A rental firm supplies hospitals with delivery robots by the month. It needs a driverless vehicle that takes meals, linen and supplies in a closed, wheeled cart from the basement to the wards, through public corridors and bed lifts, and leaves the cart there. Each vehicle comes with one cart. Porters push the cart the last few metres by hand.

The units work among patients, beds and trolleys. They are knocked daily, stand on wet-mopped floors, and travel by van between hires. The cart is washed down. Damaged outer parts must be exchangeable on site, one at a time. Nothing may be laid in the hospital's floors for guidance. If a vehicle fails, staff must be able to free the cart and clear the corridor without battery power for the drives.

| Need | Target or limit |
|---|---|
| Payload, cart included | 500 kg |
| Room for goods | at least 0.5 m³ |
| Goods off centre, sideways | up to 150 mm |
| Speed, laden | at least 1.4 m/s |
| Ramp, laden, with holding | 6% |
| Door sills; lift gaps | 8 mm high; 30 mm wide |
| Turning on the spot | within a 3.0 m circle |
| Length × width × height, laden | 1,900 × 900 × 1,450 mm |
| Mass with empty cart (van tail lift) | at most 400 kg |
| Work on one charge | 4 h |
| Knock at bumper height | 500 N, no lasting damage |
| Shock in the van | 2 g |
| Safety | ISO 3691-4; detection of people to PL d |
| Volume | 120 a year |
| Cost to build, with cart | at most €30,000 |

## Design

**What the brief means in loads**

I budget 250 kg for the vehicle and 80 kg for the cart, which leaves 420 kg for goods. Laden, 750 kg stand on the floor. A 6% ramp with 2% rolling resistance asks 750 × 9.81 × 0.08 = 590 N. Goods 150 mm off centre move the common centre of mass by 420 × 150 / 750 = 84 mm, at an estimated height of 0.6 m.

**Getting the cart through a bed lift**

1. *Carry the cart on top.* A tractor would have to fit, with its drawbar, in the 730 mm that a 1,170 mm cart leaves of the permitted length, and the train could not turn on the spot. So a low vehicle drives between the cart's castors and lifts it. The body passes the castor plates with about 20 mm a side.

2. *Lift by 60 mm.* The lowered deck is 335 mm high and the standing cart's underside 365 mm, so 30 mm are free for driving in. Raised, the castors hang 30 mm clear. A 6% ramp crest rises at most 0.06 × 900 / 4 = 13.5 mm between the wheels.

**One driven wheel, five points of support**

3. *A steered drive wheel in front, two fixed load wheels behind.* Two driven wheels amidships would turn in less space, but need a second traction motor, gearbox and brake, and take the place of battery and lift. The cost aim decides for one. With ±90° of steering the vehicle turns about the middle of its rear axle; the nose sweeps a radius of 1,320 mm.

4. *Two support castors beside the drive wheel.* On three wheels the centre of mass lies only about 90 mm inside the tipping line, and off-centre goods use 84 of that. Castors 222 mm to each side move the line out to about 215 mm. They are set 5 mm above the floor, so the drive wheel keeps its load. Bends are held below 0.7 m/s². The worst castor load is then about 1.4 kN, against a rating of 250 kg.

5. *Traction.* A 3.1 N·m motor through 25:1 gives 73 N·m at a 200 mm wheel; the ramp needs 59. At 3,850 rpm the speed is 1.6 m/s. The drive wheel carries about 4.1 kN, so an 8 mm sill asks 4.1 kN × 39 mm = 160 N·m, against a peak of 190. In a 30 mm gap a 200 mm wheel sinks 1.1 mm. The 5 N·m spring brake holds 125 N·m at the wheel; the ramp pulls with 44.

6. *Steering.* Scrubbing on the spot takes about 4.1 kN × 0.7 × 21 mm = 60 N·m; the lever is the 60 mm tread over √8. The gearmotor's 18 N·m through 25:125 teeth gives 80. The crossed roller bearing is rated at 50.9 kN static.

**A lift that rests on dead centre**

7. *Four cranks on two cross shafts.* A scissor with 400 mm arms that starts 60 mm high would need 5.3 kN / tan 8.6° = 35 kN. Four screws would need a drive to every corner. Cranks of 30 mm throw need 5.3 kN × 30 mm = 159 N·m at mid-stroke and almost none at either end. One 220 N·m gearmotor turns the rear shaft, and an 08B chain keeps the front one in phase.

8. *Shafts and guides.* With off-centre goods the worst roller carries 2.4 kN, 104 mm outside its bearing: 250 N·m, or 160 MPa of bending in the 25 mm C45 shaft at the bearing, against a yield of about 305. Fatigue at its keyways is still to be worked out. Four 20 mm posts in acetal bushes guide the deck, and their heads keep it from lifting off. The cart rests on rubber strips; a ramp with gentle braking needs a friction coefficient of about 0.16, a stop on the spring brake 1,250 / 7,360 + 0.02 = 0.19. Nothing else holds the cart lengthwise, so the strips must be tried wet; if they slip, the deck needs end stops.

**Surviving beds, mops and vans**

9. *A stainless tub.* The frame is a folded 5 mm pan of 304 with 10 mm inner walls. It needs no paint where wheels throw water. Laser cutting and folding need no press tools, which suits 120 a year.

10. *The parts that take the knocks are screwed on one by one.* Each bumper is a welded steel unit on four M8 screws, reached with the hood off. Skirts, aprons and hoods have their screws outside; a side cover needs the deck off first. Welded aprons could not be exchanged on site, so four M4 screws hold each by its turned-in ends. There the heads stay about 9 mm clear of the sinking body; on the apron's face they would leave only 4 − 2.2 = 1.8 mm to the covers. In a 2 g shock the apron bows out by about 1.5 mm. To change one, raise the body, take out the screws, lift the apron by 6 mm and lean its foot out by 15°. The foot is then 200 − 57.5 × cos 15° − 16.5 × sin 15° = 140 mm high, and passes over the skirt, which ends at 136. A new bumper or skirt gets the plug on its safety edge's lead only once the lead is through the frame. Both hoods are vacuum-formed ABS from one shape, trimmed differently; an injection mould would have only 240 hoods a year to pay for it.

11. *A narrow gap along the sides.* The sinking body slides over a fixed apron with a 4 mm gap, too narrow for a finger. It still comes too close to the side safety edge below.

12. *The cart.* Folded 304 sheet of 1.2 to 1.5 mm on tube bearers keeps it light and washable. Hemmed edges and welded corners leave no sharp rims, and its screws are stainless.

**Seeing people and the way**

13. *A safety scanner under each hood.* They look out through a slot that stays open at both deck heights, and also send their data to the map computer, so guidance needs nothing in the floor. Safety edges run round the foot. Stop buttons and edges drop two contactors in series; scanners first slow the drives under control. The lift moves only at standstill, and the scanners' fields then take in the front of their slots: a hand that is seen there cuts the lift motor's torque, and the lift's brake holds. The slots' sides lie behind the scanners' 190° view.

**Power and wires**

14. *Battery.* 400 W for 4 h is 1.6 kWh; a 25.6 V, 100 Ah lithium iron phosphate pack holds 2.56. A bar over it takes the van's 2 g: 28 × 2 × 9.81 = 550 N, or about 90 MPa in the bar, where 304 yields at 210.

15. *Cables.* Supply cables run mostly on the right, signals mostly on the left. The traction wires rise through the steering bearing to a clamp, then bend in a flat loop on a brushed stainless plate. Each hood has a slack loop for the stroke, and one plug to the frame.

**Making**

- Frame, panels and cart: laser-cut, folded, welded; axle and guide seats machined after welding.
- Shafts, pins, axles, posts: turned. Cranks: milled. Gears: hobbed.
- Lift frame: sawn tube, welded and powder-coated.
- Lenses: printed.
- Bought: motors, gearboxes, brake, bearings, chain, load wheels, castors, battery, controllers, scanners, switches, safety edges, door latch.

**Assembly and service**

1. Weld, machine and passivate the frame.
2. Fit support castors, bumpers, scanners, electrics and load wheels.
3. Lower both lift shafts into their open slots; bolt the bearings, then lock them; fit chain and guides.
4. Build the steered drive on a bench and lower it in whole.
5. Fit battery, aprons and skirts, then lift frame, covers, hoods and deck.
6. Build the cart and set it on the deck.

For service, eight screws free the deck; with its bar and cables off, the battery then lifts out between the cross tubes. To free a cart without power, draw back the rear hood (four screws), hold the brake lever and turn the motor shaft 200 times. The key's spring-loaded PUSH position releases the wheel brake; with a flat battery this needs a supply at the service socket.

**Check against the brief**

- Payload 500 kg: static loads met by calculation; lift torque 159 of 220 N·m, shaft 160 of 305 MPa. The shaft's fatigue is open.
- Goods room: met, 0.99 × 0.68 × 0.85 = 0.57 m³, against 0.5.
- Off-centre goods: met by calculation, 84 mm plus 43 in bends, of about 215; tilt onto the support castors to be tested.
- Speed: met, 1.6 m/s, against 1.4.
- Ramp: met, 59 of 73 N·m, or 61 at the parts estimate; holding takes 44 of 125. The cart's grip on wet strips is to be tested.
- Sills and gaps: torque suffices, 160 of 190 N·m; grip to be tested on wet floors, as climbing from rest needs a friction coefficient of 39.2 / 92 = 0.43 (if the wheel slips, it needs a grippier tread), and so are the 40 mm support castors over a gap with goods to one side.
- Turning circle: met, 2.64 of 3.0 m.
- Envelope: met, 1,700 × 802 × 1,308 mm, within 1,900 × 900 × 1,450.
- Mass: budget 330 kg, parts estimate 356 kg, of 400; to be weighed with the guards on.
- Four hours: met by calculation at 400 W, 1.6 of 2.56 kWh.
- Breakdown: the lift can be lowered by hand, which frees the cart; pushing the vehicle clear is to be tested. Missed with a flat battery and no supply at hand, or with the drive wheel turned sideways: each hospital needs a lever dolly that lifts this wheel off the floor, its hold under the nose to be worked out and tried before release.
- Exchange on site: to be tried on a finished frame; by calculation an apron's foot passes 140 − 136 = 4 mm above the skirt.
- Safety: missed, as fingers could reach moving parts through the wheel openings and scanner slots, and a sinking hood comes down to 140 − 72 = 68 mm above its bumper, where a hand needs 100 (ISO 13854). Before release both kinds of opening need fixed guards that clear the door sills and leave the scanners' view, the isolator knob and the service socket free; the guards' room beside the turning wheels is to be worked out. At the slots' sides, where the knob and the socket sit, the scanners see no hand and the lift does not stop for one, so there the guards alone must protect it. That the scanners see a hand in the front of their slots, and stop the lift in time, is to be tested. The side covers sink to 140 − 66 = 74 mm above the side safety edges; their lower edge must rise by 26 mm, with aprons and brackets to suit.
- Knock, van shock and the rest of ISO 3691-4: to be tested. PL d: to be calculated for each safety function (ISO 13849-1).
- Cost: not costed; quotes must be set against the €30,000. One drive, folded sheet, shared hood tooling and scanners that also guide serve it.

The model lacks the guards, the side covers' higher lower edge, and the dolly with its hold under the nose.

Weak spots, all of which I accept but the missing dolly:

- The thin nose edges stop the vehicle in time only up to about 0.1 m/s, so docking is held to that; above it the scanners alone protect.
- The support castors' shims must come out as the drive tyre wears.
- Without the dolly, a dead vehicle rolls only the way its wheel stands.
- Porters must lock the cart's two swivel castors straight before the vehicle can drive under it.
- The cart's doors stop at 170° and do not fold back along its ends.
- The steering pinions' mesh may need setting by hand.

design.py (build123d, millimetres) builds the pieces and their assembly, and ends with product, the parts list, where each made piece names the folder of its shop programs. Its other words: bodies: what moves as one, the first standing still; joins: how the copies of a body hold; joints: a tree, each at 0 in the pose drawn; loose: taken away before the rest moves; flexible: thin and springy; stops: copies that meet at the end of a range; couples: gears, screws, belts and cables; followers: pushed along until they touch; rolls: how it runs on the floor; order: each copy with the way it comes from, and how far; show: about six seconds of the product at work; along: threaded on before the wire is fixed; in_place: wound, tied or threaded where it sits; carries: the load of its use; yearly: how many are made in a year; spec: the ratings, loads, sizes and flows of such a product; drives: what moves each axis; tools: tool points with their payload; unit: two parts of one bought reducer or screw; harnesses: wires and cables with their ends, holds and runs, cut to length. Part 1 of 5:

FILE: design.py
"""Laser-guided hospital cart carrier with its stainless cart. +x is the display end; the body is raised and carries the cart."""
import math

from build123d import *


X, Y, Z = Vector(1, 0, 0), Vector(0, 1, 0), Vector(0, 0, 1)
SIDES = (1, -1)
ON = (Align.CENTER, Align.CENTER, Align.MIN)
CLEAR = {3: 3.4, 4: 4.5, 5: 5.5, 6: 6.6, 8: 9, 10: 11, 12: 12.5}  # clearance holes
PITCH = {3: 0.5, 4: 0.7, 5: 0.8, 6: 1, 8: 1.25, 10: 1.5, 12: 1, 22: 1.5}  # M12 and M22 are the fine threads of sensors and buttons
WASHER = {5: (5.3, 10, 1), 8: (8.4, 16, 1.6), 10: (10.5, 20, 2)}  # ISO 7089
SEAM, HEM = 0.2, 7  # gap at a welded corner; length of a hem, in thicknesses
RELIEF = 2.5  # a pan's corner is cut back by so many thicknesses, to clear the bend
EDGE_BREAK, PAN_BREAK = 0.3, 0.2  # on the cut edges that a hand meets; less where corners are welded shut


def polar(r, angle):
    return r * math.cos(math.radians(angle)), r * math.sin(math.radians(angle))


def circle_of(d, count, start=0):
    return [polar(d / 2, start + k * 360 / count) for k in range(count)]


def corners(x, y):
    return [(x, y), (-x, y), (-x, -y), (x, -y)]


# ---- Frame
BELLY, TUB_T = 30, 5  # floor clearance; sheet of tub, end walls and bulkheads
FLOOR = BELLY + TUB_T
TUB_X, TUB_Y, TUB_TOP = 630, 250, 272
PROW_X, PROW_Y, PROW_TOP = 662, 90, 240  # the flat middle of an end wall, inside
WING = math.degrees(math.atan2(PROW_X - TUB_X, TUB_Y - PROW_Y))  # its wings sweep back
WING_AT, WING_Z, WING_SCREW = 80, 221, 34  # seats of speaker and aerial
ISOLATOR_Z = 104  # its red knob stands in the front scanner slot; the same seat at the rear takes the service socket
SPINE_Y, SPINE_T, SPINE_ENDS = 130, 10, (-590, 322)  # inner walls
SPINE_WINDOWS = [(-354, -200, 190), (-160, 5, 235), (66, 165, 235)]  # from x, to x, top
SILL = 60  # lower edge of the windows
BULKHEAD_X = 180
WELL_D, WELL_TOP = 226, 52  # openings for the drive wheel and the load wheels
LEDGE_T, LEDGE_SPARE, LEDGE_X, LEDGE_Y, LEDGE_NOTCH, SHELF_L = 10, 2, (312, 545), 185, (120, 14), 76
GROMMET_HOLE, BIG_GROMMET_HOLE, BIG_GROMMET_AT = 10, 32, (-60, 218)
BOX_T, BOX_GAP = 2, 8  # the wheel boxes keep spray off the electrics
TUB_SADDLES, WALL_SADDLES, BULKHEAD_SADDLE, FORK_SADDLE = [(30, 160), (170, 160), (305, 154), (450, 110), (595, 110)], (-70, 45), (-48, 252), (0, 71)  # screwed cable holds

# ---- Bumpers and skirts
SKIRT_X, SKIRT_Z, SKIRT_T, SKIRT_OFF = 635, (36, 136), 1.5, 15
SKIRT_Y = TUB_Y + SKIRT_OFF + SKIRT_T
SKIRT_SCREWS = [(x, 100) for x in (-525, -175, 175, 525)]
FACET_X, FACET_SCREWS = (555, 598), [(s * 614, z) for s in SIDES for z in (84, 124)]  # the ends turn in to the tub
APRON_Z, APRON_T = (136.5, 206), 2  # flush with the skirt and up into the side cover, so that the sinking body meets no ledge
APRON_SCREWS = [(s * 614, z) for s in SIDES for z in (154, 184)]  # in the turned-in ends, clear of the sinking body and within reach when it is raised
RIM_X, RIM_R, RIM_T, RIM_SWEEP, SHELF_Z = 543, 292, 3, 71, 69  # centre, outer radius, sheet and half angle of a bumper
TAB_W, TAB_T, TAB_Y, TAB_SCREW, RIB_T = 56, 12, 54, 15, 6
RIB_X = PROW_X + TUB_T + TAB_T
RIB_L = RIM_X + math.sqrt((RIM_R - RIM_T) ** 2 - (TAB_Y + RIB_T / 2) ** 2) - RIB_X
EDGE_T, SIDE_EDGE_T, EDGE_H, EDGE_Z, EDGE_LEAD_X, EDGE_BOOT = 15, 30, 28, 52, 608, 6  # safety edges
STRAP_X = 110  # antistatic strap
BACKING, BACKING_X = (25, SKIRT_OFF, 1.5), (495, TUB_X)  # a tube behind each of the skirt's tongues, which bears on the tub

# ---- Scanners
SCANNER_X, SCANNER_W, SCANNER_BACK, SCANNER_Z = 750, 155, 76, (76, 140, 212)  # mirror axis; foot of optics, foot and top of housing
SCANNER_SOCKET_Z, BRACKET_T, BRACKET_H = 180, 3, 60
SCANNER_SCREWS = [(-40, z) for z in (SCANNER_SOCKET_Z - 16, SCANNER_SOCKET_Z + 16)]
BRACKET_SCREWS = corners(52, 16)

# ---- Load wheels
WHEEL_D, AXLE_X, AXLE_D, HUB_L, TREAD_W = 200, -470, 25, 60, 50
AXLE_Z = WHEEL_D / 2
HUB_Y = TUB_Y - TUB_T - 3 - HUB_L
AXLE_L, AXLE_HEAD, AXLE_TAP = HUB_Y + HUB_L - SPINE_Y - 1, (32, 10), 20  # the head sits in the tub's wall, and bears on the inner ring
SPACER_D, SPACER_L = 32, HUB_Y - SPINE_Y - SPINE_T
POLE_R, SENSOR_L = 36, 70

# ---- Steered drive
STEER_X, STEER_RANGE = 430, 90
SUPPORT_Y, SUPPORT_GAP, SUPPORT_H, SUPPORT_D, SUPPORT_W, SUPPORT_TRAIL, SUPPORT_STEM = 222, 5, 60, 40, 40, 14, 25
SUPPORT_SHIM, SUPPORT_WELL, SUPPORT_BRACKET_W = (13, 24, 2.5), 84, 44
SUPPORT_Z = SUPPORT_GAP + SUPPORT_H + SUPPORT_SHIM[2]
BRIDGE_T, BRIDGE_X = 15, (-106, -45, 115)  # rear edge, rear of the ears, front edge; from the steering axis
BRIDGE_SCREWS = [(x, s * 215) for s in SIDES for x in (-28, 26, 80)]
SLEW_D, SLEW_OD, SLEW_B, SLEW_RACE = 80, 165, 22, 124  # crossed roller bearing
SLEW_INNER, SLEW_OUTER, SLEW_SINK = circle_of(97, 10), circle_of(148, 10), 5.4
SLEW_SEAT_D, SLEW_SEAT, FACED = SLEW_OD + 0.04, 2, 1  # the milled seat in the bridge; what is cut off a seat after welding
SLEW_Z = TUB_TOP + SLEW_SEAT - SLEW_B
MODULE, GEAR_TEETH, PINION_TEETH, GEAR_W, BACKLASH = 2, 125, 25, 20, 0.15
MESH = MODULE * (GEAR_TEETH + PINION_TEETH) / 2
GEAR_BORE, GEAR_BOSS, GEAR_SPIGOT, GEAR_RECESS = 66, 112, 120, 109
GEAR_Z = SLEW_Z - 2 - GEAR_W
PINION_HUB, PINION_HUB_L, READER_W, READER_RISE = 32, 10, 10, 3  # the hubs point down; the encoder's pinion stands clear of its pilot
PINION_AT, READER_ANGLE = (0, -MESH), -54
READER_AT = polar(MESH, READER_ANGLE)
STEER_SHAFT, STEER_SHAFT_L, READER_SHAFT, READER_SHAFT_L = 14, 35, 10, 30  # from the flange: planetary gearhead size 60, encoder with clamping flange 58
STEER_KEY_Z, STEER_KEY_L = 20.5, 25
STEER_SCREWS, READER_SCREWS = circle_of(52, 4, 45), circle_of(48, 3, READER_ANGLE)
STEER_PILOT, READER_PILOT = 40, 36
STEER_PLATE_Z, STEER_PLATE_T = 212, 6
PILLAR_D, PILLARS, PILLAR_TAP = 18, [(-48, -150), (43, -170), (80, -170)], 17
PILLAR_L = TUB_TOP - STEER_PLATE_Z - STEER_PLATE_T
PEG_R, PEG_D, PEG_HOLE, BUFFER_H = 98, 10, 10.05, 12
BUFFERS = [polar(PEG_R, 90 + s * (STEER_RANGE + 13)) for s in SIDES]
FORK_T, FORK_D, FORK_SCREWS = 12, 200, circle_of(160, 6)
FORK_Z = GEAR_Z - FORK_T + FACED
LEG_Y, LEG_W, GUSSET_X, GUSSET_T = 37, 174, 55, 6
HUB_BOX_D, HUB_BOX_FLANGE, HUB_BOX_SCREWS = 116, 10, corners(72, 48)
TYRE_W, TYRE_BORE, RIM_WEB, RIM_BORE, RIM_PILOT, RIM_SCREWS = 60, 160, 10, 136, 50, circle_of(80, 6)
MOTOR_Y, MOTOR_D, MOTOR_L, MOTOR_SCREWS, MOTOR_SHAFT = LEG_Y + FORK_T - FACED + HUB_BOX_FLANGE, 110, 90, corners(47, 47), 14
HUB_RATIO, HUB_SEAT_TOP, LEAD_BOX_Z = 25, 66, 50
GUARD_R, GUARD_T, GUARD_SLANT, GUARD_SCREW_R = WHEEL_D / 2 + 6, 1.5, 35, 117
GUARD_SCREWS = [polar(GUARD_SCREW_R, 90 + s * GUARD_SLANT) for s in SIDES]
# The motor's wires turn with the fork up to a clamp over the steering axis, which swings them but doesn't push them along; they go on as a flat loop on the glide plate
MAST_T, MAST_TURN, MAST_SCREWS = 20, 108, [SLEW_INNER[2], SLEW_INNER[-2]]
MAST_CLAMP = (MAST_SCREWS[0][0], 0)
GLIDE_T, GLIDE_SPACER, GLIDE_SCREWS, GLIDE_CLAMP = 3, (5.3, 12, 4), [(-95, -85), (72, -85), (72, 145), (-95, 0)], Pos(-185, -110) * Rot(0, 0, -80)
CLAMP_D, CLAMP_FOOT, CLAMP_SCREWS = 16, 6, [(0, s * 15) for s in SIDES]

STROKE, OVERTRAVEL = 60, 3
THROW = STROKE / 2
CHAIN_PITCH, CHAIN_ROLLER, CHAIN_H, SPROCKET_TEETH, CHAIN_SPAN = 12.7, 8.51, 11.8, 20, 40  # ISO 606 08B-1
SPROCKET_R = CHAIN_PITCH / 2 / math.sin(math.pi / SPROCKET_TEETH)
SHAFT_X, SHAFT_Z, SHAFT_D, JOURNAL_D = CHAIN_SPAN * CHAIN_PITCH / 2, 240, 25, 22
CHAIN_Y, CRANK_Y, CRANK_T, CRANK_R = 152, 178, 20, 21
SHAFT_END = CRANK_Y + CRANK_T - 0.5
KEYS = {5: (5, 3, 2.3), 6: (6, 3.5, 2.8), 8: (7, 4, 3.3)}  # DIN 6885: width: height, depth in the shaft, depth in the hub
SHAFT_KEYS = [(0, 8, 70, SHAFT_D), (CHAIN_Y + 10, 8, 25, SHAFT_D), *[(s * (CRANK_Y + 9.5), 6, 18, JOURNAL_D) for s in SIDES]]  # y, width, length, seat
UNIT_BOLTS, UNIT_FLANGE, UNIT_GRUB = 99, 12, 33.8  # oval flange unit for a shaft of 25, ISO 3228
ROLLER_D, ROLLER_W, ROLLER_BORE, ROLLER_CHEEK, PIN_SPIGOT = 40, 21, 17, 32, 4  # NATR17
ROLLER_WASHER, SPROCKET_HUB = (10.5, 28, 4), 65
LIFT_BOX_W, LIFT_BOX_SCREWS, LIFT_MOTOR_L, LIFT_RATIO = 90, corners(36, 36), 198, 400  # the gearmotor hangs on its shaft
ARM_T, ARM_L, ARM_TONGUE, ARM_LUG_Z = 8, 200, 40, 46  # the tongue of its torque arm floats in a notch of the frame
CAM_T, CAM_R, CAM_Y = 10, 40, (30, 60)
TENSIONER_X, TENSIONER_D, TENSIONER_L, TENSIONER_SLEEVE, TENSIONER_TRAVEL = 46, 50, 24, (10.5, 20, 25), 60  # its travel takes up 14 mm of chain
TENSIONER_Z = SHAFT_Z - SPROCKET_R - CHAIN_H / 2 - TENSIONER_D / 2
TENSIONER_BORE = TENSIONER_SLEEVE[1] + 0.2  # it runs on a bought sleeve
RAIL_Y, RAIL_X, RAIL_W, RAIL_H, RAIL_T, TUBE_T = 215, 555, 50, 30, 5, 3
WEAR_T, SHOE_L, SHOE_W, SHOE_H, WEAR_SCREW = 10, 104, 30, 60, 42
WEAR_Z = SHAFT_Z + THROW + ROLLER_D / 2
RAIL_Z = WEAR_Z + WEAR_T + SHOE_H
CROSS_X, CROSS_L = (120, -190), 2 * RAIL_Y - RAIL_W  # the battery lifts out between the cross tubes
END_CROSS_X, END_CROSS_W, CELL_LEAD_HOLE, CELL_LEAD_Y = 532, 20, 14, -172
POST_X, POST_D, POST_HEAD, POST_TAP, POST_SEAT = 350, 20, (30, 8), 20, 24
BUSH_D, BUSH_L, BUSH_FLANGE, BUSH_SCREW, BUSH_LAND = 32, 34, (60, 6), 23.5, 20  # on this short land a post may lean by 0.57 degrees
POST_Z = TUB_TOP - BUSH_L - OVERTRAVEL  # its head, which keeps the body from lifting off
POST_L = RAIL_Z + FACED - POST_Z
POST_FLATS, POST_GROOVE, POST_GROOVE_Z = (17, 12), (19, 1.3), POST_L - 20  # for a spanner; for a DIN 471 circlip, on which the post hangs until it is screwed up

# ---- Upper body
DECK_L, DECK_W, DECK_H, DECK_T = 1170, 520, 18, 2
DECK_Z = RAIL_Z + RAIL_H + DECK_T
GRIP_L, GRIP_W, GRIP_T, GRIP_Y = 1146, 40, 3, 230
DECK_SCREW_X, DECK_SCREW_Y = (-450, -170, 170, 450), 224
NOSE_X, HOOD_R, HOOD_Z, HOOD_T, HOOD_EDGE, LEAN = 560, 280, 200, 4.8, 10, 3  # the wall is what forming leaves of a sheet of 8
SLOPE = math.tan(math.radians(LEAN))
CROWN_R, CROWN_X, CROWN_Z = 820, -50, -647  # the arc of a hood's top
HOOD_SCREW_ANGLE, HOOD_SCREW_Z = 83, (45, 135)
DISPLAY_X, DISPLAY_SIZE, DISPLAY_DEEP, DISPLAY_SCREW = 90, (64, 102), 22, 25
GASKET_T, DISPLAY_LAND = 2, 1.4  # the gasket is squeezed onto a flat land that is routed this deep
BUTTON_X, BUTTON_Y, BUTTON_HOLE = 197, 75, 22.3  # IEC 60947-5-1 panel holes
LAMP_ANGLE, LAMP_Z, LAMP_HOLE, LENS_L, LENS_W, LENS_H = 55, 32, 8, 140, 20, 7
COVER_T, COVER_H, COVER_IN, COVER_SCREW_X, COVER_SCREW_Y = 2, 171, 243, (-470, 0, 470), 252
COVER_GAP = 4  # between a side cover's lip and the apron over the whole stroke, too narrow for a finger
CARRIER_T, CARRIER_BAR, COVER_BRACKET_T = 6, (-38, -6), 5
LOOP_Y, BRANCH_Y, LOOP_Z = 20, 70, 225  # where a hood's slack loop is held
PHOTOCELL_X, PHOTOCELL_T, PHOTOCELL_SCREW = 450, 12, 12  # both see a cart that stands up to 130 off the middle
PHOTOCELL_Y = RAIL_W / 2 - RAIL_Y  # on a lift rail's inner face
EYE_Y = PHOTOCELL_Y + PHOTOCELL_T / 2

# ---- Electrics
PLATE_T, FOOT_T = 6, 5
PLATE_Z = FLOOR + PLATE_T
BATTERY_X, BATTERY, BATTERY_POST, TRAY_T, BAR_T, PAD_T = -66, (200, 250, 228), 11, 2, 6, 10
BATTERY_TOP = FLOOR + TRAY_T + BATTERY[2]
BATTERY_STUDS = [(-64, -85), (64, -85)]  # plus, minus
DRIVE_X, DRIVE_Y, DRIVE = 107, (0, -80, 80), (120, 44, 90)  # traction, steering, lift
DRIVE_SCREWS, DRIVE_PLATE_SCREWS = corners(45, 29), corners(15, 120.5)
ROW_Y, ROW_X, ROW_PITCH, ROW_H, ROW_STUD, ROW_SCREWS = -200, -110, 72, 56, 17, [(18, 31), (-18, -31)]
ROW = [ROW_X + k * ROW_PITCH for k in range(6)]  # main fuse, branch fuses, two drive contactors, minus block, charge contactor
ROW_PLATE_SCREWS = [(x + ROW_PITCH / 2, s * 28) for x in (ROW[0], ROW[4]) for s in SIDES]
LINK_T, LUG_T, HOOD_SOCKET_L = 3, 1.5, 17
COLLECTOR_AT, COLLECTOR, COLLECTOR_SCREWS = (350, -142), (56, 60), corners(36, 22)
CONVERTER_AT, CONVERTER, CONVERTER_SCREWS = (-235, -208), (108, 60, 36), corners(61, 22)
WAKE_AT, WAKE_SCREWS, SADDLE_FOOT = (330, -218), [(s * 20, 0) for s in SIDES], 3
ISOLATOR_H, ISOLATOR_STUDS = 40, [(0, s * ROW_STUD) for s in SIDES]
CONTROL_X, CONTROL_PLATE, CONTROL_PLATE_SCREWS = -480, (320, 244), corners(150, 8)[:2] + corners(150, 112)[:2] + [(0, -112)]
BOARD_AT, BOARD, BOARD_T, BOARD_LIFT = (0, 58), (260, 100), 1.6, 10
BOARD_HOLES = corners(125, 45) + [(0, 45), (0, -45)]
COMPUTER_AT, SAFETY_AT, CASE, CASE_SCREWS = (80, -62), (-80, -62), (116, 96, 44), corners(65, 36)

# ---- Cart
CART_X, CART_Z = 45, DECK_Z + GRIP_T
BASE, BASE_T, BEARER, BEARER_X = (1170, 800), 1.5, (40, 60, 2), (-450, -350, 0, 350, 450)
BASE_TOP = BEARER[1] + BASE_T
BEARER_L = BASE[1] - 2 * (BASE_T + SEAM)  # the base's flanges close its ends, and are welded tight all round
LEG_AT, LEG, LEG_H, LEG_CAP_T, FOOT_PLATE_T = (400, 347.5), (140, 60, 3), 112, 3, 10
CASTOR_D, CASTOR_W, CASTOR_H, CASTOR_TRAIL, CASTOR_PLATE, CASTOR_SCREWS = 200, 40, 240, 56, (137, 105), corners(52.5, 40)  # EN 12532 top plate
CABINET, CABINET_T, DOOR_D = (990, 700, 850), 1.2, 20
CABINET_MOUTH = CABINET[1] / 2 - DOOR_D - 1
VENT, VENT_Y, VENT_Z = (80, 12), (-275, 0, 275), [z + k * 29 for z in (75, 683) for k in range(3)]
ROOF = (1030, 750, 28)
HANDLE_D, HANDLE_W, HANDLE_OUT, HANDLE_R, HANDLE_Z = 20, 600, 72, 40, 648
DOOR_W, DOOR_H, HINGE_Z, HINGE_D = CABINET[0] / 2 - 2, 816, 300, 12
DOOR_Z = 4 + DOOR_H / 2
PULL_D, PULL_W, PULL_OUT, PULL_R, PULL_X = 10, 140, 40, 15, 40
STILE_L = DOOR_H - 11  # a tube behind the latch and the pull, from catch to catch
LATCH, LATCH_TURN, ROD_D, ROD_THROW, ROD_GUIDE_AT = (130, 36, 20), 90, 10, 18, 385  # a quarter turn of its lever draws two rods out of base and lintel
ROD_TIP, ROD_Y, ROD_HOLE = DOOR_H / 2 + ROD_THROW, (CABINET[1] + LATCH[2]) / 2, ROD_D + 2
LINTEL = (40, 25, 2)  # a tube over the doors, inside the roof's lip
LINTEL_Y = CABINET_MOUTH + LINTEL[0] / 2
DOOR_STRIP = (36, DOOR_H - 6, 2)  # on the latched door; it holds the other one shut
DOOR_POST, HANDLE_RAIL = (25, 15, 1.5), (20, 40, 2)  # tubes inside the cabinet, behind the hinges and the handle's feet
HANDLE_RAIL_L = CABINET_MOUTH - DOOR_POST[1] + CABINET[1] / 2 - 5
CATCH, CATCH_X, CATCH_Z, CATCH_SCREW, CATCH_FOOT, CATCH_ANGLE_T, STRIKE = (32, 13, 13), 74, 56, 12, 3, 3, (30, 12, 1.2)
CATCH_Y = CABINET[1] / 2 - CABINET_T - STRIKE[2] - CATCH[1] / 2
DOOR_BUFFER_AT = (-CABINET[0] / 2, -325, 234)
DOOR_RANGE, DOOR_STOP_D, HINGE_AT = 170, 20, ((CABINET[0] + HINGE_D) / 2, CABINET_MOUTH + 0.5)
DOOR_STOP = (Pos(*HINGE_AT) * Rot(0, 0, -DOOR_RANGE) * Pos(-65, (CABINET[1] + DOOR_STOP_D) / 2 - HINGE_AT[1])).position  # the open door's face meets it


# ---------------------------------------------------------------- Places and features that many pieces share
def at(x=0, y=0, z=0, axis=Z, toward=None):
    """A place whose z points along axis, and whose x points toward."""
    return Plane((x, y, z), x_dir=toward or (Y if abs(axis.X) > 0.9 else X), z_dir=axis).location


def each(place, points, z=0):
    return [place * Pos(u, v, z) for u, v in points]


def crown(x, y=0, depth=0):
    """On the top of a hood."""
    return Pos(CROWN_X, y, CROWN_Z) * Rot(0, math.degrees(math.asin((x - CROWN_X) / CROWN_R)), 0) * Pos(0, 0, CROWN_R - depth)


def flank(angle, z, depth=0):
    """On the leaning wall of a hood."""
    return Rot(0, 0, angle) * Pos(HOOD_R - z * SLOPE, 0, z) * Rot(0, 90 - LEAN, 0) * Pos(0, 0, -depth)


def wing(side, z=WING_Z):
    """On the outside of an end wall's wing."""
    return Pos(0, side * PROW_Y, z) * Rot(0, 0, side * WING) * at(TUB_T, side * WING_AT, 0, X)


def holes(d, places, reach=30):
    """Holes that run reach to both sides of their places."""
    with Locations(*places):
        Cylinder(d / 2, 2 * reach, mode=Mode.SUBTRACT)


def disc(d, z0, z1, points=((0, 0),), mode=Mode.ADD):
    with Locations(*[(u, v, z0) for u, v in points]):
        Cylinder(d / 2, z1 - z0, align=ON, mode=mode)


def block(length, width, z0, z1, r=0, centre=(0, 0), mode=Mode.ADD):
    with BuildSketch(Plane.XY.offset(z0)) as plan:
        with Locations(centre):
            RectangleRounded(length, width, r) if r else Rectangle(length, width)
    extrude(plan.sketch, amount=z1 - z0, mode=mode)


def hexagon(across, z0, z1, mode=Mode.ADD):
    with BuildSketch(Plane.XY.offset(z0)) as plan:
        RegularPolygon(across / 2, 6, major_radius=False)
    extrude(plan.sketch, amount=z1 - z0, mode=mode)


def turned(points, mode=Mode.ADD):
    """Revolves a half section, given as (diameter, z)."""
    with BuildSketch(Plane.XZ) as half:
        Polygon(*[(d / 2, z) for d, z in points], align=None)
    revolve(half.sketch, Axis.Z, mode=mode)


def tapped_end(d, z, depth):
    """A blind thread in the end face at z, with its tap drill's run-on and point."""
    core, floor = round(d - PITCH[d] + 0.01, 1), z - depth - 4
    turned([(0, z), (d, z), (d, z - depth), (core, z - depth), (core, floor), (0, floor - 0.3 * core)], Mode.SUBTRACT)


def hub_keyway(bore, width, z0, z1):
    top = bore / 2 + KEYS[width][2]
    block(top, width, z0, z1, centre=(top / 2, 0), mode=Mode.SUBTRACT)


def bent(points, t, r=None):
    """The section of a bent sheet: one face runs through points, the metal lies to their left, and r is the inside radius."""
    near = [Vector(*p) for p in points]
    left = [Z.cross((b - a).normalized()) for a, b in zip(near, near[1:])]
    far = [p + (m + n) * (t / (1 + m.dot(n))) for p, m, n in zip(near, left[:1] + left, left + left[-1:])]
    with BuildSketch(mode=Mode.PRIVATE) as section:
        Polygon(*near, *far[::-1], align=None)
        for k in range(1, len(near) - 1):
            inside, outside = (far[k], near[k]) if left[k - 1].cross(left[k]).Z > 0 else (near[k], far[k])
            fillet(section.vertices().sort_by_distance(inside)[0], r or t)
            fillet(section.vertices().sort_by_distance(outside)[0], (r or t) + t)
    return section.sketch


def break_edges(sheet, size):
    """Breaks the outline and the holes of a sheet piece on both faces; with no size it stays as the laser leaves it."""
    beside = {}
    for face in sheet.faces():
        for edge in face.edges():
            beside.setdefault(edge, []).append(face)
    skin, cut = list(sheet.faces().sort_by(SortBy.AREA)[-2:]), []
    for face in skin:
        for edge in face.edges():
            for other in beside[edge]:
                if other.normal_at(edge @ 0.5).get_angle(face.normal_at(edge @ 0.5)) > 5:
                    cut.append(edge)
                elif other not in skin:  # the face runs on through a bend
                    skin.append(other)
    if size:
        chamfer(cut, size)


def pan(length, width, height, t):
    """A sheet with four edges folded up; its outer face lies on z = 0."""
    for plane, across, along in ((Plane.YZ, width, length), (Plane.XZ, length, width)):
        extrude(plane * bent([(-across / 2, height), (-across / 2, 0), (across / 2, 0), (across / 2, height)], t), amount=along / 2 - 2 * t, both=True)


def closed_pan(length, width, height, t):
    """The long sides reach round the ends of the short ones; the corners are welded shut and ground."""
    pan(length, width, height, t)
    for s in SIDES:
        block(length, t, 2 * t, height, centre=(0, s * (width - t) / 2))
        block(t, width - 2 * (t + SEAM), 2 * t, height, centre=(s * (length - t) / 2, 0))
    for corner in corners(length / 2, width / 2):
        block(2 * RELIEF * t, 2 * RELIEF * t, 0, RELIEF * t, centre=corner, mode=Mode.SUBTRACT)


def hemmed_pan(length, width, height, t):
    """A closed pan whose edges are turned in as open hems."""
    closed_pan(length, width, height - 2 * t, t)
    for corner in corners(length / 2, width / 2):  # the punch that bends the long sides passes between the hems of the short ones
        block(8 * t + 1, 2 * RELIEF * t, 0, RELIEF * t, centre=corner, mode=Mode.SUBTRACT)
        block(8 * t + 2 * SEAM, 8 * t + 2 * SEAM, height - RELIEF * t, height, centre=corner, mode=Mode.SUBTRACT)
    for plane, across, along in ((Plane.YZ, width, length), (Plane.XZ, length, width)):
        with BuildSketch(plane) as hems:
            with Locations((across / 2 - 2 * t, height - 2 * t)):
                Circle(2 * t)
                Circle(t, mode=Mode.SUBTRACT)
                Rectangle(4 * t, 2 * t, align=(Align.CENTER, Align.MAX), mode=Mode.SUBTRACT)
                with Locations((-t, 0)):
                    Rectangle(t, (HEM - 2) * t, align=Align.MAX)
            mirror(about=Plane.YZ)
        extrude(hems.sketch, amount=along / 2 - 4 * t - SEAM, both=True)


def box_tube(width, height, wall, length):
    """Rectangular tube along x, about its middle."""
    with BuildSketch(Plane.YZ) as section:
        RectangleRounded(width, height, 1.5 * wall)
        RectangleRounded(width - 2 * wall, height - 2 * wall, 0.5 * wall, mode=Mode.SUBTRACT)
    extrude(section.sketch, amount=length / 2, both=True)


def gear_outline(teeth):
    """Involute teeth of 20 degrees; a tooth points along +x."""
    pitch = MODULE * teeth / 2
    base, root, tip = pitch * math.cos(math.radians(20)), pitch - 1.25 * MODULE, pitch + MODULE
    roll = lambda r: math.tan(math.acos(base / r)) - math.acos(base / r)
    half = lambda r: math.degrees((math.pi * MODULE / 2 - BACKLASH) / (2 * pitch) + roll(pitch) - roll(max(r, base)))
    foot = max(root, base)
    with BuildLine(mode=Mode.PRIVATE) as tooth:
        for s in SIDES:
            ThreePointArc(*[polar(r, s * half(r)) for r in (foot, pitch, tip)])
            if foot > root:
                Line(polar(root, s * half(root)), polar(foot, s * half(foot)))
        Line(polar(tip, -half(tip)), polar(tip, half(tip)))
        Line(polar(root, half(root)), polar(root, 360 / teeth - half(root)))
    return Face(Wire([edge.rotate(Axis.Z, k * 360 / teeth) for k in range(teeth) for edge in tooth.edges()]))


# ---------------------------------------------------------------- Frame; heights count from the ground
def make_tub(edge=EDGE_BREAK):
    with BuildPart() as tub:
        extrude(Plane.YZ * bent([(-TUB_Y, TUB_TOP), (-TUB_Y, BELLY), (TUB_Y, BELLY), (TUB_Y, TUB_TOP)], TUB_T, 5), amount=TUB_X, both=True)
        y, x = TUB_Y - 15, TUB_X + 15 * math.tan(math.radians(WING))
        with BuildSketch(Plane.XY.offset(BELLY)):  # the floor runs on to the end walls
            with PolarLocations(0, 2):
                Polygon((TUB_X, -y), (x, -y), (PROW_X, -PROW_Y), (PROW_X, PROW_Y), (x, y), (TUB_X, y), align=None)
        extrude(amount=TUB_T)
        disc(WELL_D, BELLY, FLOOR, [(STEER_X, 0)], Mode.SUBTRACT)
        for s in SIDES:  # the openings of load wheels and support castors run through the bend
            block(SUPPORT_WELL, SUPPORT_WELL, BELLY, WELL_TOP, 0, (STEER_X, s * (SUPPORT_Y + SUPPORT_WELL / 2)), Mode.SUBTRACT)
            disc(SUPPORT_WELL, BELLY, FLOOR, [(STEER_X, s * SUPPORT_Y)], Mode.SUBTRACT)
            block(WHEEL_D + 12, 140, BELLY, WELL_TOP, 10, (AXLE_X, s * (SPINE_Y + SPINE_T + 70)), Mode.SUBTRACT)
        block(COLLECTOR[0] + 2, COLLECTOR[1] + 2, BELLY, FLOOR, 4, COLLECTOR_AT, Mode.SUBTRACT)
        holes(5, [*each(Pos(*COLLECTOR_AT, FLOOR), COLLECTOR_SCREWS), *each(Pos(DRIVE_X, 0, FLOOR), DRIVE_PLATE_SCREWS), *each(Pos(*CONVERTER_AT, FLOOR), CONVERTER_SCREWS),
                  *each(Pos(0, ROW_Y, FLOOR), ROW_PLATE_SCREWS), *each(Pos(CONTROL_X, 0, FLOOR), CONTROL_PLATE_SCREWS), at(STRAP_X, TUB_Y, SILL, Y)], 6)
        holes(4, [*each(Pos(*WAKE_AT, FLOOR), WAKE_SCREWS), *[at(x, -TUB_Y, z, Y) for x, z in TUB_SADDLES]], 6)
        for s in SIDES:
            holes(5, [at(x, s * TUB_Y, z, Y) for x, z in SKIRT_SCREWS], 6)
            holes(4, [at(x, s * TUB_Y, z, Y) for x, z in FACET_SCREWS + APRON_SCREWS], 6)
            holes(AXLE_HEAD[0], [at(AXLE_X, s * TUB_Y, AXLE_Z, Y)], 6)
            holes(GROMMET_HOLE, [at(s * EDGE_LEAD_X, s * TUB_Y, EDGE_Z + 4, Y)], 6)
        break_edges(tub, edge)
    return tub.part


def prow_section():
    return bent([(TUB_X - PROW_X, TUB_Y), (0, PROW_Y), (0, -PROW_Y), (TUB_X - PROW_X, -TUB_Y)], TUB_T, 5)


def make_end_wall(edge=EDGE_BREAK):
    with BuildPart() as wall:
        extrude(Plane.XY.offset(BELLY) * prow_section(), amount=PROW_TOP - BELLY)
        holes(24, [at(0, 0, SCANNER_SOCKET_Z, X)])
        holes(5, each(at(0, 0, SCANNER_SOCKET_Z, X), BRACKET_SCREWS))
        holes(GROMMET_HOLE, [at(0, 0, EDGE_Z, X)])
        holes(CLEAR[8], [at(0, s * TAB_Y + k * TAB_SCREW, EDGE_Z, X) for s in SIDES for k in SIDES])
        seats = [wing(1), wing(-1), wing(1, ISOLATOR_Z)]
        holes(13, seats, 6)
        holes(4, [seat * Pos(k * WING_SCREW, 0) for seat in seats for k in SIDES] + [at(0, y, ISOLATOR_Z, X) for y in WALL_SADDLES], 6)
        break_edges(wall, edge)
    return wall.part


def make_inner_wall():
    rear, front = SPINE_ENDS
    with BuildPart() as wall:
        with BuildSketch():  # y is the height; the front is cut away for the swinging motor
            Polygon((rear, FLOOR), (front - 125, FLOOR), (front - 37, SHAFT_Z - 50), (front, SHAFT_Z - 25), (front, TUB_TOP), (rear, TUB_TOP), align=None)
            for x0, x1, top in SPINE_WINDOWS:
                with Locations(((x0 + x1) / 2, (SILL + top) / 2)):
                    RectangleRounded(x1 - x0, top - SILL, 20, mode=Mode.SUBTRACT)
            with Locations((SHAFT_X, TUB_TOP), (-SHAFT_X, TUB_TOP)):  # the lift shafts drop in from above
                SlotCenterToCenter(2 * (TUB_TOP - SHAFT_Z), 40, rotation=90, mode=Mode.SUBTRACT)
            with Locations((TENSIONER_X, TENSIONER_Z + TENSIONER_TRAVEL / 2)):
                SlotCenterToCenter(TENSIONER_TRAVEL, CLEAR[10], rotation=90, mode=Mode.SUBTRACT)
        extrude(amount=SPINE_T)
        holes(10, [(x + u, SHAFT_Z) for x, u in corners(SHAFT_X, UNIT_BOLTS / 2)])
        holes(AXLE_D, [(AXLE_X, AXLE_Z)])
        holes(12, [(AXLE_X, AXLE_Z + POLE_R)])
        holes(5, [at(BATTERY_X, TUB_TOP, SPINE_T / 2, Y)], 14)
        holes(4.2, [at(BATTERY_X, TUB_TOP, SPINE_T / 2, Y)], 40)
    return wall.part


def bulkhead_blank():
    block(2 * SPINE_Y, TUB_TOP - FLOOR, 0, TUB_T, centre=(0, (TUB_TOP + FLOOR) / 2))


def make_front_bulkhead():
    with BuildPart() as wall:
        bulkhead_blank()
        holes(12, [(y, SHAFT_Z) for y in CAM_Y])
        holes(BIG_GROMMET_HOLE, [BIG_GROMMET_AT])
        holes(4, [BULKHEAD_SADDLE])
    return wall.part


def make_rear_bulkhead():
    with BuildPart() as wall:
        bulkhead_blank()
    return wall.part


def make_torque_lug():  # under the rear lift shaft, welded to bulkhead and inner wall; it takes the arm's push in its own plane
    front, inner = SHAFT_X - BULKHEAD_X - TUB_T, LIFT_BOX_W / 2 - 2
    with BuildPart() as lug:
        block(front + 50, SPINE_Y - inner, 0, SPINE_T, centre=(front / 2 - 25, -(SPINE_Y + inner) / 2))
        block(ARM_TONGUE + 0.4, 32, 0, SPINE_T, 3, (0, -inner), Mode.SUBTRACT)
    return lug.part


def make_wheel_box():  # arches over a load wheel from the inner wall to the tub's wall
    x, top, half = WHEEL_D / 2 + BOX_GAP, WHEEL_D + BOX_GAP, (TUB_Y - TUB_T - SPINE_Y - SPINE_T) / 2
    with BuildPart() as box:
        extrude(Plane.XZ * bent([(-x, FLOOR), (-x, top - 62), (62 - x, top), (x - 62, top), (x, top - 62), (x, FLOOR)], BOX_T), amount=half, both=True)
        chamfer(box.edges().filter_by(Axis.X).group_by(Axis.Z)[0], 5)  # room for the tub's bend
    return box.part


def bush_seat(spare):
    """The four seats are faced and bored in one set-up after welding."""
    holes(BUSH_D - 2 * spare, [(0, 0)])
    holes(5, [(s * BUSH_SCREW, 0) for s in SIDES])


def make_left_ledge(spare=0):  # carries the drive bridge and a guide bush
    wall, t = TUB_Y - TUB_T, LEDGE_T + spare
    with BuildPart() as ledge:
        block(LEDGE_X[1] - LEDGE_X[0], wall - LEDGE_Y, 0, t, centre=(sum(LEDGE_X) / 2 - POST_X, 0))
        block(LEDGE_NOTCH[0], 2 * LEDGE_NOTCH[1], 0, t, 5, (STEER_X - POST_X, LEDGE_Y - RAIL_Y), Mode.SUBTRACT)  # lets brake and steering motor pass as the drive is lowered in
        bush_seat(spare)
        holes(8, [(STEER_X + x - POST_X, 0) for x, y in BRIDGE_SCREWS if y > 0])
    return ledge.part


def make_right_ledge(spare=0):
    with BuildPart() as ledge:
        mirror(make_left_ledge(spare), Plane.XZ)
    return ledge.part


def make_guide_shelf(spare=0):
    inner, outer = SPINE_Y + SPINE_T, TUB_Y - TUB_T
    with BuildPart() as shelf:
        block(SHELF_L, outer - inner, 0, LEDGE_T + spare, centre=(0, (inner + outer) / 2 - RAIL_Y))
        bush_seat(spare)
    return shelf.part


def make_battery_tray():
    with BuildPart() as tray:
        pan(BATTERY[0] + 2 * TRAY_T + 2, BATTERY[1] + 2 * TRAY_T + 2, 24, TRAY_T)
    return tray.part


def make_battery_bar():
    with BuildPart() as bar:
        block(40, 2 * (SPINE_Y + SPINE_T + 2), 0, BAR_T, 5)
        holes(CLEAR[5], [(0, s * (SPINE_Y + SPINE_T / 2)) for s in SIDES])
    return bar.part


def make_battery_pad():  # squeezed from 10 to 7
    with BuildPart() as pad:
        block(36, 220, -PAD_T, 0, 3)
    return pad.part


def make_support_bracket():  # bridges a support castor's opening, welded to the tub's floor and wall
    x, wall = SUPPORT_WELL / 2, TUB_Y - TUB_T - SUPPORT_Y
    with BuildPart() as bracket:
        extrude(Plane.XZ.offset(-wall) * bent([(-x, FLOOR), (-x, SUPPORT_Z), (x, SUPPORT_Z), (x, FLOOR)], TUB_T, 6.5), amount=SUPPORT_BRACKET_W, dir=-Y)
        chamfer(bracket.edges().filter_by(Axis.X).group_by(Axis.Z)[0].group_by(Axis.Y)[-1], 5)  # room for the tub's bend
        holes(CLEAR[12], [(0, 0, SUPPORT_Z)])
    return bracket.part


SUPPORT_AXLE = at(-SUPPORT_TRAIL, 0, SUPPORT_D / 2 - SUPPORT_H, Y)


def make_support_castor():  # stem and inner race; z = 0 is the stem's shoulder
    with BuildPart() as castor:
        turned([(0, SUPPORT_STEM), (10, SUPPORT_STEM), (12, SUPPORT_STEM - 1), (12, -4), (24, -4), (24, -8), (34, -8), (34, -14), (0, -14)])
        hexagon(27, -4, 0)
    return castor.part


def make_support_castor_fork():  # its web runs down between the two wheels
    x, _, z = SUPPORT_AXLE.position
    with BuildPart() as fork:
        turned([(0, -14), (34.1, -14), (34.1, -7.9), (24.1, -7.9), (24.1, -4.5), (37, -4.5), (40, -6), (40, -18), (0, -18)])
        with BuildSketch(Plane.XZ):
            Polygon((-19, -18), (x - 10, z), (x + 9, z - 4), (16, -18), align=None)
            with Locations((x, z)):
                Circle(10)
        extrude(amount=4, both=True)
        holes(10.06, [SUPPORT_AXLE])
    return fork.part


def make_support_castor_wheels():  # the pair is drawn as one with its axle
    with BuildPart() as wheels:
        Cylinder(SUPPORT_D / 2, SUPPORT_W)
        Cylinder(SUPPORT_D / 2, 8.2, mode=Mode.SUBTRACT)
        fillet(wheels.edges().filter_by(GeomType.CIRCLE), 2)
        Cylinder(5, SUPPORT_W)
    return wheels.part


# ---------------------------------------------------------------- Bumpers, skirts, scanners
def make_bumper_shelf(edge=EDGE_BREAK):
    end_x, end_y = polar(RIM_R, RIM_SWEEP)
    back = PROW_X + TUB_T + 0.5 - RIM_X
    with BuildPart() as shelf:
        with BuildSketch():
            with BuildLine():
                ThreePointArc((end_x, -end_y), (RIM_R, 0), (end_x, end_y))
                Polyline((end_x, end_y), (end_x, TUB_Y - 15), (back, PROW_Y), (back, -PROW_Y), (end_x, 15 - TUB_Y), (end_x, -end_y))
            make_face()
        extrude(amount=RIM_T)
        break_edges(shelf, edge)
    return shelf.part


def make_bumper_rim(edge=EDGE_BREAK):
    with BuildPart() as rim:
        with BuildSketch(Plane.XZ.rotated((0, 0, -RIM_SWEEP))):
            with Locations((RIM_R - RIM_T, SKIRT_Z[0])):
                Rectangle(RIM_T, SHELF_Z - SKIRT_Z[0], align=Align.MIN)
        revolve(axis=Axis.Z, revolution_arc=2 * RIM_SWEEP)
        holes(GROMMET_HOLE, [at(RIM_R, 0, EDGE_Z, X)])
        break_edges(rim, edge)
    return rim.part


def make_bumper_tab():
    with BuildPart() as tab:
        block(TAB_W, SHELF_Z - SKIRT_Z[0], 0, TAB_T, centre=(0, (SHELF_Z + SKIRT_Z[0]) / 2 - EDGE_Z))
        holes(8, [(s * TAB_SCREW, 0) for s in SIDES])
    return tab.part


def make_bumper_rib():  # runs from a tab to the rim
    return make_flat(RIB_L, SHELF_Z - SKIRT_Z[0], RIB_T, 0)


def edge_section(t):
    with BuildSketch(mode=Mode.PRIVATE) as section:
        Rectangle(t, EDGE_H, align=(Align.MIN, Align.CENTER))
        fillet(section.vertices().group_by(Axis.X)[-1], 10)
    return section.sketch


def make_nose_safety_edge():
    with BuildPart() as edge:
        revolve(Plane.XZ.rotated((0, 0, -RIM_SWEEP)) * Pos(RIM_R, 0) * edge_section(EDGE_T), Axis.Z, 2 * RIM_SWEEP)
    return edge.part


def make_side_safety_edge():
    with BuildPart() as edge:
        extrude(Plane.YZ * edge_section(SIDE_EDGE_T), amount=SKIRT_X, both=True)
        with Locations(at(EDGE_LEAD_X, 0, 4, -Y)):
            Cylinder(GROMMET_HOLE / 2 - 0.5, EDGE_BOOT, align=ON)  # the lead's moulded boot lines the hole in the skirt
    return edge.part


def flank_panel(low, high, t, flange, facet_low):
    """A channel whose ends turn in to lie on the tub; y is the height, and z points to the tub."""
    deep, channel = SKIRT_Y - TUB_Y - t, FACET_X[0] - 12
    half = [(FACET_X[0], 0), (FACET_X[1], deep), (TUB_X - 2, deep)]
    extrude(Plane.XZ.offset(-facet_low) * bent([(-x, z) for x, z in half[::-1]] + half, t), amount=high - facet_low, dir=Y)
    block(2 * channel + 4, 2 * high, 0, t, mode=Mode.SUBTRACT)
    block(2 * channel + 4, high - low - 6 * t, 0, t, centre=(0, (low + high) / 2))
    extrude(Plane.YZ * bent([(low, flange), (low, 0), (high, 0), (high, flange)], t), amount=channel, both=True)


def make_skirt(edge=EDGE_BREAK):
    low = SKIRT_Z[0]
    with BuildPart() as skirt:
        flank_panel(*SKIRT_Z, SKIRT_T, SKIRT_OFF + 1, SHELF_Z + RIM_T)  # under a knock the long flanges bear on the tub
        for s in SIDES:  # straight tongues carry the safety edge on to the bumpers
            block(SKIRT_X - FACET_X[0] + 10, SHELF_Z - low, 0, SKIRT_T, centre=(s * (SKIRT_X + FACET_X[0] - 10) / 2, (SHELF_Z + low) / 2))
            block(SUPPORT_WELL, 6 * SKIRT_T, 0, SKIRT_OFF + 2, centre=(s * STEER_X, low), mode=Mode.SUBTRACT)  # room for a support castor
        block(28, 10, SKIRT_OFF - 3, SKIRT_OFF + 2, centre=(STRAP_X, low), mode=Mode.SUBTRACT)  # room for the strap
        holes(CLEAR[5], SKIRT_SCREWS)
        holes(CLEAR[4], FACET_SCREWS)
        holes(GROMMET_HOLE, [(EDGE_LEAD_X, EDGE_Z + 4)])
        break_edges(skirt, edge)
    return skirt.part


def make_skirt_backing():  # z points to the tub
    with BuildPart() as backing:
        box_tube(*BACKING, BACKING_X[1] - BACKING_X[0])
        holes(16, [(EDGE_LEAD_X - sum(BACKING_X) / 2, 0)])  # round the safety edge's lead and its grommet
    return backing.part


def make_apron(edge=EDGE_BREAK):
    with BuildPart() as apron:
        flank_panel(*APRON_Z, APRON_T, SKIRT_OFF + 1, APRON_Z[0])  # its flanges too bear on the tub only under a knock
        holes(CLEAR[4], APRON_SCREWS)
        break_edges(apron, edge)
    return apron.part


def make_antistatic_strap():
    with BuildPart() as strap:
        block(24, SILL + 12, 0, 3, 3, (0, 12 - (SILL + 12) / 2))
        holes(CLEAR[5], [(0, 0)])
    return strap.part


def make_scanner_bracket():
    y, nose = SCANNER_W / 2 + BRACKET_T, SCANNER_X - PROW_X - TUB_T
    with BuildPart() as bracket:
        extrude(bent([(58, y), (0, y), (0, -y), (58, -y)], BRACKET_T, 4), amount=BRACKET_H / 2, both=True)
        holes(24, [at(axis=X)], 5)
        holes(CLEAR[5], each(at(axis=X), BRACKET_SCREWS), 5)
        holes(CLEAR[6], [at(nose + x, 0, z - SCANNER_SOCKET_Z, Y) for x, z in SCANNER_SCREWS], 100)
    return bracket.part


def make_scanner_housing():
    with BuildPart() as housing:
        with BuildSketch(Plane.XY.offset(SCANNER_Z[1])):
            Circle(SCANNER_W / 2)
            Rectangle(SCANNER_BACK, SCANNER_W, align=(Align.MAX, Align.CENTER))
            split(bisect_by=Plane.YZ.offset(-SCANNER_BACK))
        extrude(amount=SCANNER_Z[2] - SCANNER_Z[1])
        fillet(housing.edges().group_by(Axis.Z)[-1], 6)
        holes(6, [at(x, s * SCANNER_W / 2, z, Y) for x, z in SCANNER_SCREWS for s in SIDES], 10)
        with Locations(at(-SCANNER_BACK, 0, SCANNER_SOCKET_Z, -X)):
            Cylinder(6, 14, align=ON)  # M12 socket
    return housing.part


def make_scanner_window():
    foot, top = SCANNER_Z[:2]
    with BuildPart() as window:
        turned([(0, foot), (136, foot), (140, foot + 2), (140, foot + 12), (134, foot + 12), (112, top - 12), (146, top - 10), (146, top), (0, top)])
    return window.part


# ---------------------------------------------------------------- Load wheels
def make_load_wheel_centre():
    with BuildPart() as centre:
        with Locations((0, 0, HUB_L / 2)):
            Cylinder(89, TREAD_W)
            Cylinder(82, TREAD_W, mode=Mode.SUBTRACT)
            Cylinder(83, 7)
            with PolarLocations(56.5, 6):
                Box(53, 5.5, 35)
            Cylinder(31, HUB_L - 2)
        disc(48, 0, HUB_L, mode=Mode.SUBTRACT)
        holes(52, [(0, 0, 0), (0, 0, HUB_L)], 16)
    return centre.part


def make_load_wheel_tread():
    with BuildPart() as tread:
        disc(WHEEL_D, (HUB_L - TREAD_W) / 2, (HUB_L + TREAD_W) / 2)
        fillet(tread.edges().filter_by(GeomType.CIRCLE), 3)
        disc(178, 0, HUB_L, mode=Mode.SUBTRACT)
    return tread.part


def make_load_wheel_bearings():  # two 6205-2RS and the tube between them
    with BuildPart() as bearings:
        disc(32, 0, HUB_L)
        disc(52, 1, 16)
        disc(52, HUB_L - 16, HUB_L - 1)
        disc(AXLE_D, 0, HUB_L, mode=Mode.SUBTRACT)
    return bearings.part


def headed_profile(d, length, head):
    """A pin from its tip at z = length to its head, which lies under z = 0."""
    return [(d - 2, length), (d, length - 1), (d, 0), (head[0] - 1, 0), (head[0], -0.5), (head[0], -head[1])]


AXLE_PROFILE = headed_profile(AXLE_D - 0.04, AXLE_L, (AXLE_HEAD[0] - 0.06, AXLE_HEAD[1]))


def make_axle():
    with BuildPart() as axle:
        turned([(0, AXLE_L), *AXLE_PROFILE, (0, -AXLE_HEAD[1])])
        tapped_end(10, AXLE_L, AXLE_TAP)
    return axle.part


def make_axle_spacer():
    with BuildPart() as spacer:
        disc(SPACER_D, 0, SPACER_L)
        disc(SPACER_D - 6, 0, SPACER_L, mode=Mode.SUBTRACT)
    return spacer.part

def make_barrel_sensor():  # M12 x 1; the face is on z = 0
    with BuildPart() as sensor:
        turned([(0, 0), (10.5, 0), (10.5, 1), (12, 2), (12, SENSOR_L - 6), (8, SENSOR_L - 6), (6, SENSOR_L), (0, SENSOR_L)])
    return sensor.part


# ---------------------------------------------------------------- Steered drive
def make_drive_bridge():
    rear, ear, front = BRIDGE_X
    wall = TUB_Y - TUB_T - 4
    with BuildPart() as bridge:
        with BuildSketch() as plan:
            Polygon((front, -wall), (front, wall), (ear, wall), (ear, LEDGE_Y - 4), (rear, SPINE_Y), (rear, -SPINE_Y), (ear, 4 - LEDGE_Y), (ear, -wall), align=None)
            fillet(plan.vertices(), 8)
        extrude(amount=BRIDGE_T)
        holes(SLEW_RACE + 10, [(0, 0)])
        holes(SLEW_SEAT_D, [(0, 0)], SLEW_SEAT)
        holes(5, SLEW_OUTER + GLIDE_SCREWS)
        holes(8, BUFFERS)
        holes(CLEAR[8], BRIDGE_SCREWS + PILLARS)
    return bridge.part


def make_slewing_outer_ring():
    race, middle = SLEW_RACE + 0.5, SLEW_B / 2
    with BuildPart() as ring:
        turned([(race, 0), (SLEW_OD - 2, 0), (SLEW_OD, 1), (SLEW_OD, SLEW_B - 1), (SLEW_OD - 2, SLEW_B), (race, SLEW_B), (race, middle + 6), (race + 12, middle), (race, middle - 6)])
        holes(CLEAR[5], SLEW_OUTER)
        holes(9.5, SLEW_OUTER, SLEW_SINK)
    return ring.part


def make_slewing_inner_ring():  # the rollers are drawn as one ridge
    race, middle = SLEW_RACE - 0.5, SLEW_B / 2
    with BuildPart() as ring:
        turned([(SLEW_D + 2, 0), (race, 0), (race, middle - 6.45), (race + 12.9, middle), (race, middle + 6.45), (race, SLEW_B), (SLEW_D + 2, SLEW_B), (SLEW_D, SLEW_B - 1), (SLEW_D, 1)])
        holes(5, SLEW_INNER)
    return ring.part


GEAR_TOP = [(SLEW_D - 2.03, GEAR_W + 8), (SLEW_D - 0.03, GEAR_W + 7), (SLEW_D - 0.03, GEAR_W + 2), (GEAR_BOSS, GEAR_W + 2), (GEAR_BOSS, GEAR_W)]  # pilot and seat of the inner ring
GEAR_FOOT = [(GEAR_SPIGOT - 1.1, -3), (GEAR_SPIGOT - 0.1, -2.5), (GEAR_SPIGOT - 0.1, 0)]  # pilot of the fork
GEAR_MOUTH = [(GEAR_RECESS, -3), (GEAR_RECESS, 0), (GEAR_BORE + 6, 0), (GEAR_BORE, 3), (GEAR_BORE, GEAR_W + 8)]  # the motor's wires pass here


def make_steering_gear():
    with BuildPart() as gear:
        extrude(gear_outline(GEAR_TEETH), amount=GEAR_W, dir=Z)
        turned([(0, GEAR_W + 8), *GEAR_TOP, *GEAR_FOOT[::-1], (0, -3)])
        turned([(0, -3), *GEAR_MOUTH, (0, GEAR_W + 8)], Mode.SUBTRACT)
        holes(CLEAR[5], SLEW_INNER)
        holes(8, FORK_SCREWS)
        holes(PEG_HOLE, [(0, PEG_R)])
    return gear.part


def pinion_profile(width):
    return [(PINION_HUB - 1, width + PINION_HUB_L), (PINION_HUB, width + PINION_HUB_L - 0.5), (PINION_HUB, width)]


def pinion_blank(bore, width):
    extrude(gear_outline(PINION_TEETH), amount=width, dir=Z)
    turned([(0, width + PINION_HUB_L), *pinion_profile(width), (0, width)])
    holes(bore, [(0, 0)], width + PINION_HUB_L)
    holes(4, [at(PINION_HUB / 2, 0, width + PINION_HUB_L / 2, X)], PINION_HUB / 2)


def make_steering_pinion():
    with BuildPart() as pinion:
        pinion_blank(STEER_SHAFT, GEAR_W)
        hub_keyway(STEER_SHAFT, 5, 0, GEAR_W + PINION_HUB_L)
    return pinion.part


def make_encoder_pinion():
    with BuildPart() as pinion:
        pinion_blank(READER_SHAFT, READER_W)
    return pinion.part


def make_steering_plate():
    with BuildPart() as plate:
        with BuildSketch() as plan:
            Polygon((-64, 3 - LEDGE_Y), (124, 3 - LEDGE_Y), (124, -84), (72, -84), (30, -114), (-64, -114), align=None)
            fillet(plan.vertices(), 12)
        extrude(amount=STEER_PLATE_T)
        holes(STEER_PILOT + 0.2, [PINION_AT])
        holes(READER_PILOT + 0.2, [READER_AT])
        holes(CLEAR[5], each(Pos(*PINION_AT), STEER_SCREWS))
        holes(CLEAR[4], each(Pos(*READER_AT), READER_SCREWS))
        holes(CLEAR[8], PILLARS)  # their play sets the backlash
    return plate.part


def make_pillar():
    with BuildPart() as pillar:
        disc(PILLAR_D, 0, PILLAR_L)
        chamfer(pillar.edges().filter_by(GeomType.CIRCLE), 0.5)
        holes(6.8, [(0, 0)], PILLAR_L)
        holes(8, [(0, 0, 0), (0, 0, PILLAR_L)], PILLAR_TAP)
    return pillar.part


def make_steering_gearmotor():  # its flange is on z = 0
    with BuildPart() as motor:
        turned([(0, -166), (56, -166), (60, -162), (60, -146), (64, -146), (64, -74), (58, -74), (58, -68), (62, -68), (62, 0), (STEER_PILOT, 0), (STEER_PILOT, 4), (0, 4)])
        holes(STEER_SHAFT + 0.04, [(0, 0)])
        holes(5, STEER_SCREWS, 12)
    return motor.part


def make_steering_output_shaft():
    with BuildPart() as shaft:
        disc(STEER_SHAFT - 0.02, -30, STEER_SHAFT_L)
        chamfer(shaft.edges().sort_by(Axis.Z)[-1], 0.5)
        with BuildSketch(Plane(key_seat(STEER_KEY_Z, 5, STEER_SHAFT))):
            SlotOverall(STEER_KEY_L, 5)
        extrude(amount=5, mode=Mode.SUBTRACT)
    return shaft.part


def make_steering_encoder():
    with BuildPart() as encoder:
        turned([(0, -44), (54, -44), (58, -42), (58, 0), (READER_PILOT, 0), (READER_PILOT, 10), (0, 10)])
        holes(READER_SHAFT + 0.04, [(0, 0)], 20)
        holes(4, READER_SCREWS, 8)
    return encoder.part
